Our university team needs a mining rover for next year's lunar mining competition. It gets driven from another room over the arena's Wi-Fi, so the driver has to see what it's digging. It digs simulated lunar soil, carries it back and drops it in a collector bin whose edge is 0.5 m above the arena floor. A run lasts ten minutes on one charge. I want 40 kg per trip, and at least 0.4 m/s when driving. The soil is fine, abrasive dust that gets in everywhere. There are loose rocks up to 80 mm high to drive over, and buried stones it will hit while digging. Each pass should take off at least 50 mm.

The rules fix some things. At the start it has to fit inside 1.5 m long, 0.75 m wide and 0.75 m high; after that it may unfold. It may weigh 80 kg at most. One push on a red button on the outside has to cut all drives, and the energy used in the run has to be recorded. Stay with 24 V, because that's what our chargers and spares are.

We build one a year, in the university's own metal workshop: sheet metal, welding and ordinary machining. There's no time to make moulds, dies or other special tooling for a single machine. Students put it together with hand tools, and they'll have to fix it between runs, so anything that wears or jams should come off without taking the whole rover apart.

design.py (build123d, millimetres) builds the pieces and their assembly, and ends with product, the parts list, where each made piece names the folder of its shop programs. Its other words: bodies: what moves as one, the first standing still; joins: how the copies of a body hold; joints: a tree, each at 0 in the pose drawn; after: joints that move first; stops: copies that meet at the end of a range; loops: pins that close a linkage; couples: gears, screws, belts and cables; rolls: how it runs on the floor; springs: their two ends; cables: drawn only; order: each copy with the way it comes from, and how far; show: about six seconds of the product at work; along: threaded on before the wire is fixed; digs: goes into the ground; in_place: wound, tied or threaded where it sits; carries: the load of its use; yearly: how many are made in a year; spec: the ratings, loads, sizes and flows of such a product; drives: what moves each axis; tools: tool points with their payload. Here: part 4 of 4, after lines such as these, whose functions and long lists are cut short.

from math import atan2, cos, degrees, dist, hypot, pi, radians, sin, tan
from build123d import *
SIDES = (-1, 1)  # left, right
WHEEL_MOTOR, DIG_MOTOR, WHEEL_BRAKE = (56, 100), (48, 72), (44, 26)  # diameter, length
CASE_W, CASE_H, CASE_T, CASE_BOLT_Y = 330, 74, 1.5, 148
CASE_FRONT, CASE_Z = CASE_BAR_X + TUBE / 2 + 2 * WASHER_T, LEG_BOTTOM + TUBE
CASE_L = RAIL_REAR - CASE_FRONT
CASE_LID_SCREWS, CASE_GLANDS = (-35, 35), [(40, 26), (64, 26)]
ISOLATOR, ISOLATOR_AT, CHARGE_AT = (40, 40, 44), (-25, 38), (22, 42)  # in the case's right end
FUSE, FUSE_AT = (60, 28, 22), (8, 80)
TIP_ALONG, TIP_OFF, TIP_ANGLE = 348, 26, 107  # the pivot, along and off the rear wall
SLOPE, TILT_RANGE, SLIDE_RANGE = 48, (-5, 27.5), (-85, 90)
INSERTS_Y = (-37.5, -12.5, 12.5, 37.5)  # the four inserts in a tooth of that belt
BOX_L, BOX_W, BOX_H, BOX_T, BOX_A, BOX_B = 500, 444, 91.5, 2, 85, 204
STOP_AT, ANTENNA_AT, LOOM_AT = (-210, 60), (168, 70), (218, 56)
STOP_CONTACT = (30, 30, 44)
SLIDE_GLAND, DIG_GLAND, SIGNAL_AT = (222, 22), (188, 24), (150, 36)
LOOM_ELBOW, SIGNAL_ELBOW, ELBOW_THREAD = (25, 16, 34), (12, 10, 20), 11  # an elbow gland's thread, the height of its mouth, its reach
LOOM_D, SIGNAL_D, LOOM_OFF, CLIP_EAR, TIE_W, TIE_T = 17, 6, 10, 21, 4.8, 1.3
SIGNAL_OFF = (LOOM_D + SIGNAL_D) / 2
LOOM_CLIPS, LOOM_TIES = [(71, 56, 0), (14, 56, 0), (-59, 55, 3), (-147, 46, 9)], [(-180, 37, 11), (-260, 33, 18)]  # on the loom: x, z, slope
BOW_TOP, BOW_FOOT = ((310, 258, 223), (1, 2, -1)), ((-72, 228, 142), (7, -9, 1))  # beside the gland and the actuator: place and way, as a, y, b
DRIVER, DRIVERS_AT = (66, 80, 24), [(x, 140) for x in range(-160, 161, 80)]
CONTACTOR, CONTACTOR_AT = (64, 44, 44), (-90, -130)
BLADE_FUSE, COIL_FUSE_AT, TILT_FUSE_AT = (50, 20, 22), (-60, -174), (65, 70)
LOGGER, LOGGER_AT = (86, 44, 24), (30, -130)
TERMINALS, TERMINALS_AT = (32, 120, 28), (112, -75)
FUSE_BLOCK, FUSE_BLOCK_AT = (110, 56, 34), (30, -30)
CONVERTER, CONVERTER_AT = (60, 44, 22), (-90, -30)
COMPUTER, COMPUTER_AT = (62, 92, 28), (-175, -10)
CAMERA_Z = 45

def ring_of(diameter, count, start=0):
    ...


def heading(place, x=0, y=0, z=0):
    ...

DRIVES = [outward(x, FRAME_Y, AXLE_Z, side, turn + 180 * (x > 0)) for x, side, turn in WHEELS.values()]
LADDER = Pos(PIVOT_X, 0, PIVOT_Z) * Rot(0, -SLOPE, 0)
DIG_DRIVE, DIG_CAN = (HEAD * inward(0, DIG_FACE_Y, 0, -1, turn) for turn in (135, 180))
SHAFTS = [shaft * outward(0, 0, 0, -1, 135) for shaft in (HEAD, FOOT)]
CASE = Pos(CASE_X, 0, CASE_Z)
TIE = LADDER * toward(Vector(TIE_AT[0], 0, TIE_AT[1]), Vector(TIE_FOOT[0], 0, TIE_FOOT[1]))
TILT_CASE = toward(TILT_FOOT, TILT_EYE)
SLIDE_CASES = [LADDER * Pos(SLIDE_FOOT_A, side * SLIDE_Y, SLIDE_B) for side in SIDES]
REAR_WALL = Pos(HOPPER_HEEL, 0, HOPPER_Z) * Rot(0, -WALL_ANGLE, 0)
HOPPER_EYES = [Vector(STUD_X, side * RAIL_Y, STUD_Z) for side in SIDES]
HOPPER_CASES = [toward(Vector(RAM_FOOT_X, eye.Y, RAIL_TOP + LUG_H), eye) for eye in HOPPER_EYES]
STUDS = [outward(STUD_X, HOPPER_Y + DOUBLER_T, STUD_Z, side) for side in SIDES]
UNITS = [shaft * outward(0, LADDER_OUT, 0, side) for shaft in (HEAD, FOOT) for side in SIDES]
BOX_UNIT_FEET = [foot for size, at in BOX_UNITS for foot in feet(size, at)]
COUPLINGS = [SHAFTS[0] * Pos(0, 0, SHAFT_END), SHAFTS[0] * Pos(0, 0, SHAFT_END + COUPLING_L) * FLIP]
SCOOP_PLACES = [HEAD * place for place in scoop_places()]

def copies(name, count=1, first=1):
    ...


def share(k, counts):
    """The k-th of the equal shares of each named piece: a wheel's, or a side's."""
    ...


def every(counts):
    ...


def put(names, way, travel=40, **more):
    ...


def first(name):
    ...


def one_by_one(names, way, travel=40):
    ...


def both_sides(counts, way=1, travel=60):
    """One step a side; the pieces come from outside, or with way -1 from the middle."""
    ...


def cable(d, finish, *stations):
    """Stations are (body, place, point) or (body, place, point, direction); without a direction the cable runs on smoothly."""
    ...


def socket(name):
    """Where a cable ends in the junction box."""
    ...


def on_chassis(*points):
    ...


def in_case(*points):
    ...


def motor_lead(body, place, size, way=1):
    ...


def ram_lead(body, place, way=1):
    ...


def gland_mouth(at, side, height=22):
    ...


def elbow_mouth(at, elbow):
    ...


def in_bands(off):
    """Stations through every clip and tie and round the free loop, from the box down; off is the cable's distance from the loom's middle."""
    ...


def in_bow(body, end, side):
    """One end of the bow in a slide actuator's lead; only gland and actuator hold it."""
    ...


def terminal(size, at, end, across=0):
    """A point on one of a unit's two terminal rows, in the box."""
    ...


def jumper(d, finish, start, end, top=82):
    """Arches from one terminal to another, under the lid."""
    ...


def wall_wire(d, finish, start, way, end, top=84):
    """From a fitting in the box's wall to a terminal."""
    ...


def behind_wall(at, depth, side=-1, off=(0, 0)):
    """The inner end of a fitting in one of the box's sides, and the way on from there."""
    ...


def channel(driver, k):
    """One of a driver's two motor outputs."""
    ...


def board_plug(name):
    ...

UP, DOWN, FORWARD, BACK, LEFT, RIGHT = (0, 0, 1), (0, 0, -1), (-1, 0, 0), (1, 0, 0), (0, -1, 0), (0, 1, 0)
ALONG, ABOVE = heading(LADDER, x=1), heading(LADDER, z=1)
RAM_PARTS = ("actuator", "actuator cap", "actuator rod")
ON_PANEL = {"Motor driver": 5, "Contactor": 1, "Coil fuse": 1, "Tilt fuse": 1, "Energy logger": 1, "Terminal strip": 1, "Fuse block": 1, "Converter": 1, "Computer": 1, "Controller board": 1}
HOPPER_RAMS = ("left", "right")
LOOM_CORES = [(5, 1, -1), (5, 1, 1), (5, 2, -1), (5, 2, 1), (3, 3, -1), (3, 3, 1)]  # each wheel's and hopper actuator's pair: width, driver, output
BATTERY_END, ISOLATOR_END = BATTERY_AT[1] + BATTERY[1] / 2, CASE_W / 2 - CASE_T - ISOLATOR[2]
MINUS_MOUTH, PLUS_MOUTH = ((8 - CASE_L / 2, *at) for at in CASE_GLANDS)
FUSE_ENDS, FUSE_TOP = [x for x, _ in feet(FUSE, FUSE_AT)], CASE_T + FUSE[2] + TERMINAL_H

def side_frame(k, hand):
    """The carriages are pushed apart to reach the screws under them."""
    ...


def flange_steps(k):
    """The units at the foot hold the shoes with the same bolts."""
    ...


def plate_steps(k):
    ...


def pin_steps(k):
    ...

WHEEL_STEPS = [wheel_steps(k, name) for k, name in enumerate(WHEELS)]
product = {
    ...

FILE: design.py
    # Rails
    #   24 V, 50 A, 78 A for seconds, on 10 mm2: battery, main fuse, isolator, junction box, loom, energy logger, contactor, fuse block; the return likewise, to the block's bar
    #   24 V, 2 A, from ahead of the contactor: coil fuse, stop button, contactor's coil, return bar. Pulling the button out starts the rover; pressing it cuts all but the logger
    #   24 V switched: on 4 mm2, 30 A each to drivers 1, 2 and 5 and 10 A each to drivers 3 and 4; 2 x 3 A to converter and controller board
    #   5 V, 5 A: converter to computer and camera; 5 V, 1 A: the board's regulator to its module, the encoders and potentiometers
    # Loads; each motor's pair goes to an output of its driver, which is limited to the highest current named for it
    #   driver 1: front wheels, driver 2: rear wheels, 12 A peak each: loom (8 x 1.5 mm2), junction box, a cable to each motor
    #   driver 3: hopper actuators, 4 A each: loom (4 x 0.5 mm2), junction box, a white cable to each
    #   driver 4: slide actuators, 4 A each, with potentiometers: a white cable (2 x 0.5 and 3 x 0.14 mm2) from a gland on each side
    #   driver 5: digging motor, 11 A, limited to 17: the grey cable (2 x 2.5 mm2); tilt actuator, 4 A: the 10 A tilt fuse in one core, loom (2 x 0.5 mm2) and junction box
    #   four encoders, three potentiometers and their supply: junction box, the white signal cable (14 x 0.14 mm2), terminal strip, board; with the slide's, 19 of the strip's 24 ways
    #   four wheel brakes, 0.25 A each, released by current: a transistor on the board, loom (2 x 0.5 mm2), junction box, the wheel motors' cables
    #   the board drops the drivers' enable line and the brakes' feed when the link is lost for 0.5 s; the charging socket goes to the battery's protection board
    # The supply's red and black wires and the coil's are single cores; the others are cables of two cores or more
    "cables": [
        cable(LOOM_D, "black rubber", elbow_mouth(LOOM_AT, LOOM_ELBOW), *in_bands(0), *on_chassis((-85, -188, 214)), socket("loom")),
        cable(SIGNAL_D, "white plastic", elbow_mouth(SIGNAL_AT, SIGNAL_ELBOW), *in_bands(SIGNAL_OFF), *on_chassis((-85, -188, 227)), socket("signal")),
        *(cable(6, finish, ("chassis", CASE, (-CASE_L / 2 - 22, y, z), FORWARD), *on_chassis(((215, y - 22, CASE_Z + z), FORWARD), ((x, -40, 174), LEFT)), socket(pole))
          for (y, z), pole, finish, x in zip(CASE_GLANDS, ("minus", "plus"), ("black plastic", "red plastic"), (146, 136))),
        cable(6, "red plastic", *in_case(((FUSE_ENDS[1], BATTERY_END, 54), RIGHT), ((FUSE_ENDS[1], FUSE_AT[1] - 22, 54), RIGHT), ((FUSE_ENDS[1], FUSE_AT[1], FUSE_TOP), DOWN))),
        cable(6, "red plastic", *in_case(((FUSE_ENDS[0], FUSE_AT[1], FUSE_TOP), UP), ((FUSE_ENDS[0], FUSE_AT[1] + 22, 54), RIGHT), ((FUSE_ENDS[0], ISOLATOR_END, 54), RIGHT))),
        cable(6, "red plastic", *in_case(((-30, ISOLATOR_END, PLUS_MOUTH[2]), LEFT), ((-30, PLUS_MOUTH[1] + 24, PLUS_MOUTH[2]), LEFT), (PLUS_MOUTH, FORWARD))),
        cable(6, "black plastic", *in_case(((-29, BATTERY_END, MINUS_MOUTH[2]), RIGHT), (MINUS_MOUTH, FORWARD))),
        cable(5, "grey plastic", *in_case(((CHARGE_AT[0], CASE_W / 2 - 16, CHARGE_AT[1]), LEFT), ((CHARGE_AT[0], BATTERY_END, CHARGE_AT[1]), LEFT))),
        cable(7, "black rubber", motor_lead("chassis", DRIVES[0], WHEEL_MOTOR), *on_chassis((-70, -115, 168)), socket("front left")),
        cable(7, "black rubber", motor_lead("chassis", DRIVES[1], WHEEL_MOTOR), *on_chassis((-122, 55, 158), ((-112, 0, 144), LEFT), (-75, -90, 146)), socket("front right")),
        cable(7, "black rubber", motor_lead("chassis", DRIVES[2], WHEEL_MOTOR), socket("rear left")),
        cable(7, "black rubber", motor_lead("chassis", DRIVES[3], WHEEL_MOTOR), *on_chassis(((118, 45, 156), LEFT), ((116, -52, 156), LEFT)), socket("rear right")),
        cable(5, "white plastic", ram_lead("tilt actuator", TILT_CASE), ("tilt actuator", TILT_CASE, (38, -22, 86)), *on_chassis((-35, -70, 135)), socket("tilt")),
        cable(5, "white plastic", ram_lead("left hopper actuator", HOPPER_CASES[0]), *on_chassis(((-112, -170, 270), DOWN), (-70, -140, 212)), socket("left hopper")),
        cable(5, "white plastic", ram_lead("right hopper actuator", HOPPER_CASES[1]), *on_chassis(((-108, 150, 262), LEFT), ((-95, -50, 248), LEFT), (-55, -108, 212)), socket("right hopper")),
        *(cable(5, "white plastic", gland_mouth(SLIDE_GLAND, side), in_bow("outer frame", BOW_TOP, side), in_bow("cradle", BOW_FOOT, side), ram_lead("cradle", case, -1))
          for side, case in zip(SIDES, SLIDE_CASES)),
        cable(8, "grey plastic", gland_mouth(DIG_GLAND, -1, 25), ("outer frame", LADDER, (244, -286, 220)), ("outer frame", LADDER, (212, -296, 165)), ("ladder", LADDER, (300, -304, 112)),
              motor_lead("ladder", DIG_CAN, DIG_MOTOR, -1)),
        *(wall_wire(6, finish, *behind_wall(LOOM_AT, ELBOW_THREAD, off=(-4, 3 * k)), terminal(LOGGER, LOGGER_AT, 1, -8 * k), 76) for k, finish in zip(SIDES, ("black plastic", "red plastic"))),
        jumper(6, "red plastic", terminal(LOGGER, LOGGER_AT, 0, -4), terminal(CONTACTOR, CONTACTOR_AT, 1, -4), 88),
        jumper(6, "red plastic", terminal(CONTACTOR, CONTACTOR_AT, 0, 10), terminal(FUSE_BLOCK, FUSE_BLOCK_AT, 0, -20), 88),
        jumper(6, "black plastic", terminal(LOGGER, LOGGER_AT, 0, 12), terminal(FUSE_BLOCK, FUSE_BLOCK_AT, 0, -12), 78),
        jumper(2, "yellow plastic", terminal(LOGGER, LOGGER_AT, 0, -14), terminal(BLADE_FUSE, COIL_FUSE_AT, 1), 56),
        wall_wire(2, "yellow plastic", *behind_wall(STOP_AT, BOX_T + STOP_CONTACT[2], off=(8, -8)), terminal(BLADE_FUSE, COIL_FUSE_AT, 0), 54),
        wall_wire(2, "yellow plastic", *behind_wall(STOP_AT, BOX_T + STOP_CONTACT[2], off=(-8, 8)), terminal(CONTACTOR, CONTACTOR_AT, 0, -14), 76),
        jumper(2, "black plastic", terminal(CONTACTOR, CONTACTOR_AT, 1, 14), terminal(FUSE_BLOCK, FUSE_BLOCK_AT, 0, -6), 72),
        *(jumper(4, finish, terminal(FUSE_BLOCK, FUSE_BLOCK_AT, end, 22 - 5 * k), terminal(DRIVER, at, 0, across), top)
          for k, at in enumerate(DRIVERS_AT) for finish, end, across, top in (("red plastic", 1, -12, 75), ("black plastic", 0, -22, 70))),
        *(wall_wire(d, "black rubber", *behind_wall(LOOM_AT, ELBOW_THREAD, off=(3 + x, z)), channel(driver, k), 88)
          for (d, driver, k), (x, z) in zip(LOOM_CORES, ring_of(9, len(LOOM_CORES)))),
        wall_wire(3, "black rubber", *behind_wall(LOOM_AT, ELBOW_THREAD, off=(3, 0)), terminal(BLADE_FUSE, TILT_FUSE_AT, 0), 88),
        wall_wire(3, "black rubber", *behind_wall(LOOM_AT, ELBOW_THREAD, off=(3, 8)), board_plug("brakes"), 70),
        jumper(3, "black rubber", terminal(BLADE_FUSE, TILT_FUSE_AT, 1), channel(5, -1), 65),
        wall_wire(8, "grey plastic", *behind_wall(DIG_GLAND, 8), channel(5, 1), 76),
        *(wall_wire(3, "white plastic", *behind_wall(SLIDE_GLAND, 8, side, (0, z)), end, top) for side in SIDES
          for z, end, top in ((1.5, channel(4, side), 82), (-1.5, terminal(TERMINALS, TERMINALS_AT, side > 0, 9), 74))),
        wall_wire(SIGNAL_D, "white plastic", *behind_wall(SIGNAL_AT, ELBOW_THREAD), terminal(TERMINALS, TERMINALS_AT, 1, -8), 80),
        jumper(3, "red plastic", terminal(FUSE_BLOCK, FUSE_BLOCK_AT, 1, -20), terminal(CONVERTER, CONVERTER_AT, 1), 66),
        jumper(3, "red plastic", terminal(CONVERTER, CONVERTER_AT, 0), terminal(COMPUTER, COMPUTER_AT, 0, 15), 64),
        jumper(3, "red plastic", terminal(FUSE_BLOCK, FUSE_BLOCK_AT, 1, -12), board_plug("supply"), 68),
        jumper(3, "grey plastic", terminal(COMPUTER, COMPUTER_AT, 1, 15), board_plug("computer"), 64),
        jumper(5, "grey plastic", terminal(TERMINALS, TERMINALS_AT, 1, 1), board_plug("sensors"), 66),
        jumper(3, "grey plastic", terminal(DRIVER, DRIVERS_AT[-1], 0, 15), board_plug("drivers"), 60),
        *(jumper(3, "grey plastic", terminal(DRIVER, a, 0, 5), terminal(DRIVER, b, 0, 22), 58) for a, b in zip(DRIVERS_AT, DRIVERS_AT[1:])),
        wall_wire(2, "black plastic", *behind_wall(ANTENNA_AT, 8), terminal(COMPUTER, COMPUTER_AT, 0, -5), 70),
        wall_wire(3, "black plastic", (16 - BOX_L / 2, 0, CAMERA_Z), BACK, terminal(COMPUTER, COMPUTER_AT, 1, -5), 67),
    ],
    "order": [
        first("Chassis rail-1"), put(copies("Chassis leg", 2), DOWN), put(["Front bar-1", "Anchor bar-1", *copies("Case bar", 2)], RIGHT),
        put(copies("Chassis leg", 2, 3), RIGHT), put("Chassis rail-2", RIGHT), put(copies("Lug", 2), FORWARD), put(copies("Lug", 4, 5), UP),
        *both_sides({"Front plate": 1, "Rear plate": 1}), *both_sides({"Clinch stud": 2}, -1),
        *both_sides({"Plate bolt": 5}), *both_sides({"Plate nut": 5}, -1, 30), *both_sides({"Pivot bush": 1}, -1),
        put("Loom clip-5", RIGHT, 20), put("Clip screw-5", RIGHT, 20),
        {"group": "battery case", "steps": [
            first("Battery case-1"), *both_sides({"Clinch nut": 2}, -1, 20), put(copies("Clinch nut", 2, 13), DOWN, 20),
            put(copies("Battery gland", 2), FORWARD), *one_by_one(copies("Battery gland nut", 2), BACK, 20)]},
        {"put": ["@battery case"], "path": [[0, 0, 4], [180, 0, 0]]}, *one_by_one(copies("Case washer", 4), UP),
        put(copies("Case bolt", 2), BACK, 45), put(copies("Case nut", 2), FORWARD, 20),
        put(copies("Case bolt", 2, 3), UP, 110), put(copies("Case nut", 2, 3), DOWN, 20),
        put(["Isolator knob-1", "Charge socket-1"], RIGHT, 18), *one_by_one(["Charge socket nut-1", "Isolator contact-1"], LEFT, 16),
        put(["Battery-1", "Main fuse-1"], UP, 90), put(copies("Fuse screw", 2), DOWN, 20),
        {"group": "strap", "steps": [first("Battery strap-1"), put("Battery pad-1", DOWN, 80)]}, put("@strap", UP, 90), put(copies("Strap screw", 2), UP, 90),
        {"group": "case lid", "steps": [first("Battery lid-1"), put("Battery seal-1", DOWN)]}, put("@case lid", UP), *both_sides({"Lid screw": 2}, 1, 15),
        put("Junction box-1", FORWARD), put(copies("Junction screw", 2), BACK, 45),
        {"group": "cradle", "steps": [
            first("Tie bar-1"), put(copies("Lug", 2, 3), heading(TIE, z=-1)), *both_sides({"Tie leg": 1}), *both_sides({"Cheek": 1}),
            put(copies("Clinch stud", 3, 5), RIGHT), put(copies("Clinch stud", 3, 8), LEFT)]},

        put("@cradle", ABOVE, 300), *both_sides({"Pivot pin": 1}), *both_sides({"Pivot screw": 1}, -1),
        *(step for unit, _ in WHEEL_STEPS[:2] for step in unit), put([f"Tilt {part}-1" for part in RAM_PARTS], UP, 120), *pin_steps(1), *pin_steps(2),
        {"group": "deck", "steps": [
            first("Post bar-1"), *both_sides({"Deck rail": 1}),
            *(step for k, hand in enumerate(HOPPER_RAMS) for step in (
                {"group": f"{hand} post", "steps": [first(f"Post-{k + 1}"), put(f"Fork-{2 * k + 1}", LEFT), put(f"Fork-{2 * k + 2}", RIGHT), put(f"Tip stop-{k + 1}", BACK)]},
                put(f"@{hand} post", UP))),
            *both_sides({"Gusset": 1}), *both_sides({"Gusset bolt": 4}), *both_sides({"Gusset nut": 4}, -1, 20), *both_sides({"Deck strip": 1}), *both_sides({"Deck angle": 1}),
            *both_sides({"Deck bolt": 3}), *both_sides({"Deck nut": 3}, -1, 20), put(copies("Rest pad", 4), UP)]},
        put("@deck", UP, 100), put(copies("Angle bolt", 4), UP, 60), *one_by_one(copies("Angle nut", 4), DOWN, 20),
        *(step for unit, _ in WHEEL_STEPS[2:] for step in unit),
        {"group": "hopper", "steps": [
            first("Hopper floor-1"), *both_sides({"Hopper side": 1}), put("Front tube-1", DOWN), put(copies("Skid", 2), DOWN), put(copies("Pivot block", 2), heading(REAR_WALL, z=-1)),
            put(["Hopper bush-1", "Hopper bush-3"], LEFT), put(["Hopper bush-2", "Hopper bush-4"], RIGHT), *both_sides({"Hopper sleeve": 1}),
            *both_sides({"Doubler": 1}), *both_sides({"Doubler screw": 1}, -1), *both_sides({"Doubler nut": 1}), *both_sides({"Hopper stud": 1}), *both_sides({"Stud screw": 1}, -1)]},
        put("@hopper", UP, 400), put(copies("Hopper bolt", 2), LEFT, 70), put(copies("Hopper nut", 2), RIGHT),
        *(step for k, side in enumerate(SIDES) for step in (
            put([f"Hopper {part}-{k + 1}" for part in RAM_PARTS], (0, side, 0), 60, turn={"at": list(HOPPER_EYES[k]), "axis": RIGHT, "angle": 8}),
            put(f"Pin clip-{k + 5}", heading(STUDS[k], y=-1), 20), *pin_steps(k + 3))),
        {"group": "digger", "steps": [
            *plate_steps(1), put(copies("Ladder spacer", 6), LEFT), put(copies("Spacer screw", 5, 6), RIGHT),
            {"group": "head shaft", "steps": [first("Head shaft-1"), put("Pulley key-1", heading(SHAFTS[0], x=1)), put("Pulley-1", LEFT, 200),
                                              put("Pulley set screw-1", heading(SHAFTS[0], y=-1), 50)]},
            {"group": "foot shaft", "steps": [first("Foot shaft-1"), put("Foot key-1", heading(SHAFTS[1], x=1)), *one_by_one(copies("Foot pulley", 3), LEFT, 200),
                                              put(copies("Pulley set screw", 3, 2), heading(SHAFTS[1], y=-1), 50)]},
            put("@head shaft", LEFT), put("Heel shoe-2", LEFT), put("@foot shaft", LEFT, 60), put("Heel shoe-1", LEFT, 60),
            {"group": "left plate", "steps": plate_steps(0)}, put("@left plate", LEFT, 60),
            put(copies("Spacer screw", 5), LEFT), put("Belt bed-1", ABOVE), put(copies("Bed screw", 3), ABOVE),
            {"group": "lower bed", "steps": [first("Belt bed-2"), put("Plough-1", ABOVE), put(copies("Plough screw", 2), -ABOVE)]},
            put("@lower bed", -ABOVE), put(copies("Bed screw", 3, 4), -ABOVE), *(step for k in range(len(UNITS)) for step in flange_steps(k)),
            *both_sides({"Jack nut": 1}), *one_by_one(copies("Jack screw", 2), ALONG, 55),
            put("Coupling key-1", heading(SHAFTS[0], x=1)), put("Coupling-1", LEFT), put("Coupling set screw-1", heading(COUPLINGS[0], y=-1)), put("Coupling spider-1", LEFT),
            {"group": "dig drive", "steps": [
                {"put": ["Dig gearbox-1", "Dig motor-1", "Dig motor shaft-1"]}, put("Coupling-2", RIGHT), put("Coupling set screw-2", heading(COUPLINGS[1], y=-1)),
                put("Motor block-1", RIGHT, 60), put(copies("Gearbox screw", 4), RIGHT, 60)]},
            put(copies("Motor standoff", 4), LEFT), put("@dig drive", LEFT, 60), *one_by_one(copies("Mount screw", 4), LEFT, 95), *one_by_one(copies("Mount nut", 4), RIGHT, 12),
            {"put": ["Belt-1"], "in_place": "threaded"},  # led round the pulleys, and closed at its pin joint
            *(step for k, place in enumerate(SCOOP_PLACES) for step in (
                {"group": f"scoop {k + 1}", "steps": [first(f"Scoop tray-{k + 1}"), put(f"Scoop shell-{k + 1}", heading(place, x=-1, z=1)),
                                                      put(share(k, {"Scoop heel": 2}), heading(place, z=-1))]},
                put(f"@scoop {k + 1}", heading(place, z=1)), put(share(k, {"Scoop screw": len(INSERTS_Y)}), heading(place, z=1), 20))),
            put("Stop shaft-1", LEFT, 320), put("Pivot bush-5", LEFT, 100), put("Pivot bush-6", RIGHT, 100), *both_sides({"Stop sleeve": 1}, 1, 100),
            *(step for k, hand in enumerate(HOPPER_RAMS) for step in (side_frame(k, hand), put(f"@{hand} side frame", (0, SIDES[k], 0), 60))),
            *(step for k, side in enumerate(SIDES) for step in (put(f"Pivot pin-{k + 3}", (0, side, 0)), put(f"Pivot screw-{k + 3}", (0, -side, 0)))),
            *both_sides({"Stop screw": 1}), *both_sides({"Outrigger": 1}, 1, 130),
            *(step for k, hand in enumerate(HOPPER_RAMS) for step in (
                {"group": f"{hand} spring", "steps": [first(f"Spring seat-{k + 1}"), put(f"Spring-{k + 1}", ABOVE, 90), put(f"Spring cap-{k + 1}", ABOVE)]},
                put(f"@{hand} spring", (0, SIDES[k], 0)))),
            *both_sides({"Outrigger screw": 1}, 1, 150),
            *(step for k, side in enumerate(SIDES) for step in (
                put(f"Eye spacer-{k + 3}", (0, side, 0)), put([f"Slide {part}-{k + 1}" for part in RAM_PARTS], (0, side, 0), 60),
                put(f"Eye bolt-{k + 3}", (0, side, 0), 50), put(f"Eye nut-{k + 3}", (0, -side, 0), 20))),
            {"group": "box", "steps": [
                first("Box-1"), put(copies("Clinch nut", 2, 5) + copies("Clinch nut", 4, 9), RIGHT, 20), put(copies("Clinch nut", 2, 7), LEFT, 20),
                {"group": "panel", "steps": [
                    first("Panel-1"), put(copies("Panel standoff", 6), ABOVE, 20), put(copies("Board standoff", 4), -ABOVE, 20),
                    put(every(ON_PANEL), ABOVE), put(copies("Unit screw", len(BOX_UNIT_FEET)), -ABOVE, 20), put(copies("Board screw", 4), ABOVE, 20)]},
                put("@panel", ABOVE, 110), put(copies("Panel screw", 6), -ABOVE, 20)]},
            put("@box", ABOVE), put(copies("Box screw", 4), ABOVE, 120), put(copies("Box nut", 2), -ABOVE, 20),
            put(["Stop button-1", "Antenna-1", "Loom gland-1", "Signal gland-1", "Dig gland-1", "Gland-1", *copies("Loom clip", 4)], LEFT, 20), put(copies("Clip screw", 4), LEFT, 20),
            *one_by_one(["Stop contact-1", "Antenna nut-1", "Loom gland nut-1", "Dig gland nut-1", "Gland nut-1", "Gland nut-3"], RIGHT, 16),
            put("Gland-2", RIGHT, 20), put("Gland nut-2", LEFT, 16),
            put("Camera-1", -ALONG, 20), put("Camera nut-1", ALONG, 16),
            {"group": "lid", "steps": [first("Box lid-1"), put("Lid seal-1", -ABOVE)]}, put("@lid", ABOVE), put(copies("Lid screw", 2, 5), LEFT, 20), put(copies("Lid screw", 2, 7), RIGHT, 20)]},
        put("@digger", ABOVE, 400), put(copies("Carriage shim", 4), -ABOVE), *both_sides({"Carriage screw": 8}, 1, 20), put(copies("Eye spacer", 2), -ALONG),
        *one_by_one(copies("Eye nut", 2), -ALONG), *both_sides({"Eye bolt": 1}),
        *(step for _, wheel in WHEEL_STEPS for step in wheel), {"put": copies("Loom tie", len(LOOM_TIES)), "in_place": "tied"},
    ],
    "show": [
        {"move": {"slide": SLIDE_RANGE[0], "tilt": 4, "dig": 300}, "seconds": 1.2},
        {"move": {"roll": 300, "dig": 890, "spring hinge": 2}, "seconds": 1.5, "steady": True},  # hard ground lifts the ladder's foot against its springs
        {"move": {"roll": 200, "slide": SLIDE_RANGE[1], "spring hinge": 0, "dig": 1140}, "seconds": 1},
        {"move": {"roll": 0, "tilt": TILT_RANGE[1]}, "seconds": 1},
        {"move": {"tip": TIP_ANGLE}, "seconds": 1.5},
        {"move": {"tip": 0}, "seconds": 1},
        {"move": {"tilt": 0, "slide": 0}, "seconds": 0.8},
    ],
    "spec": {"grams": 68000, "size": [None, 740, None], "volts": 24},
}
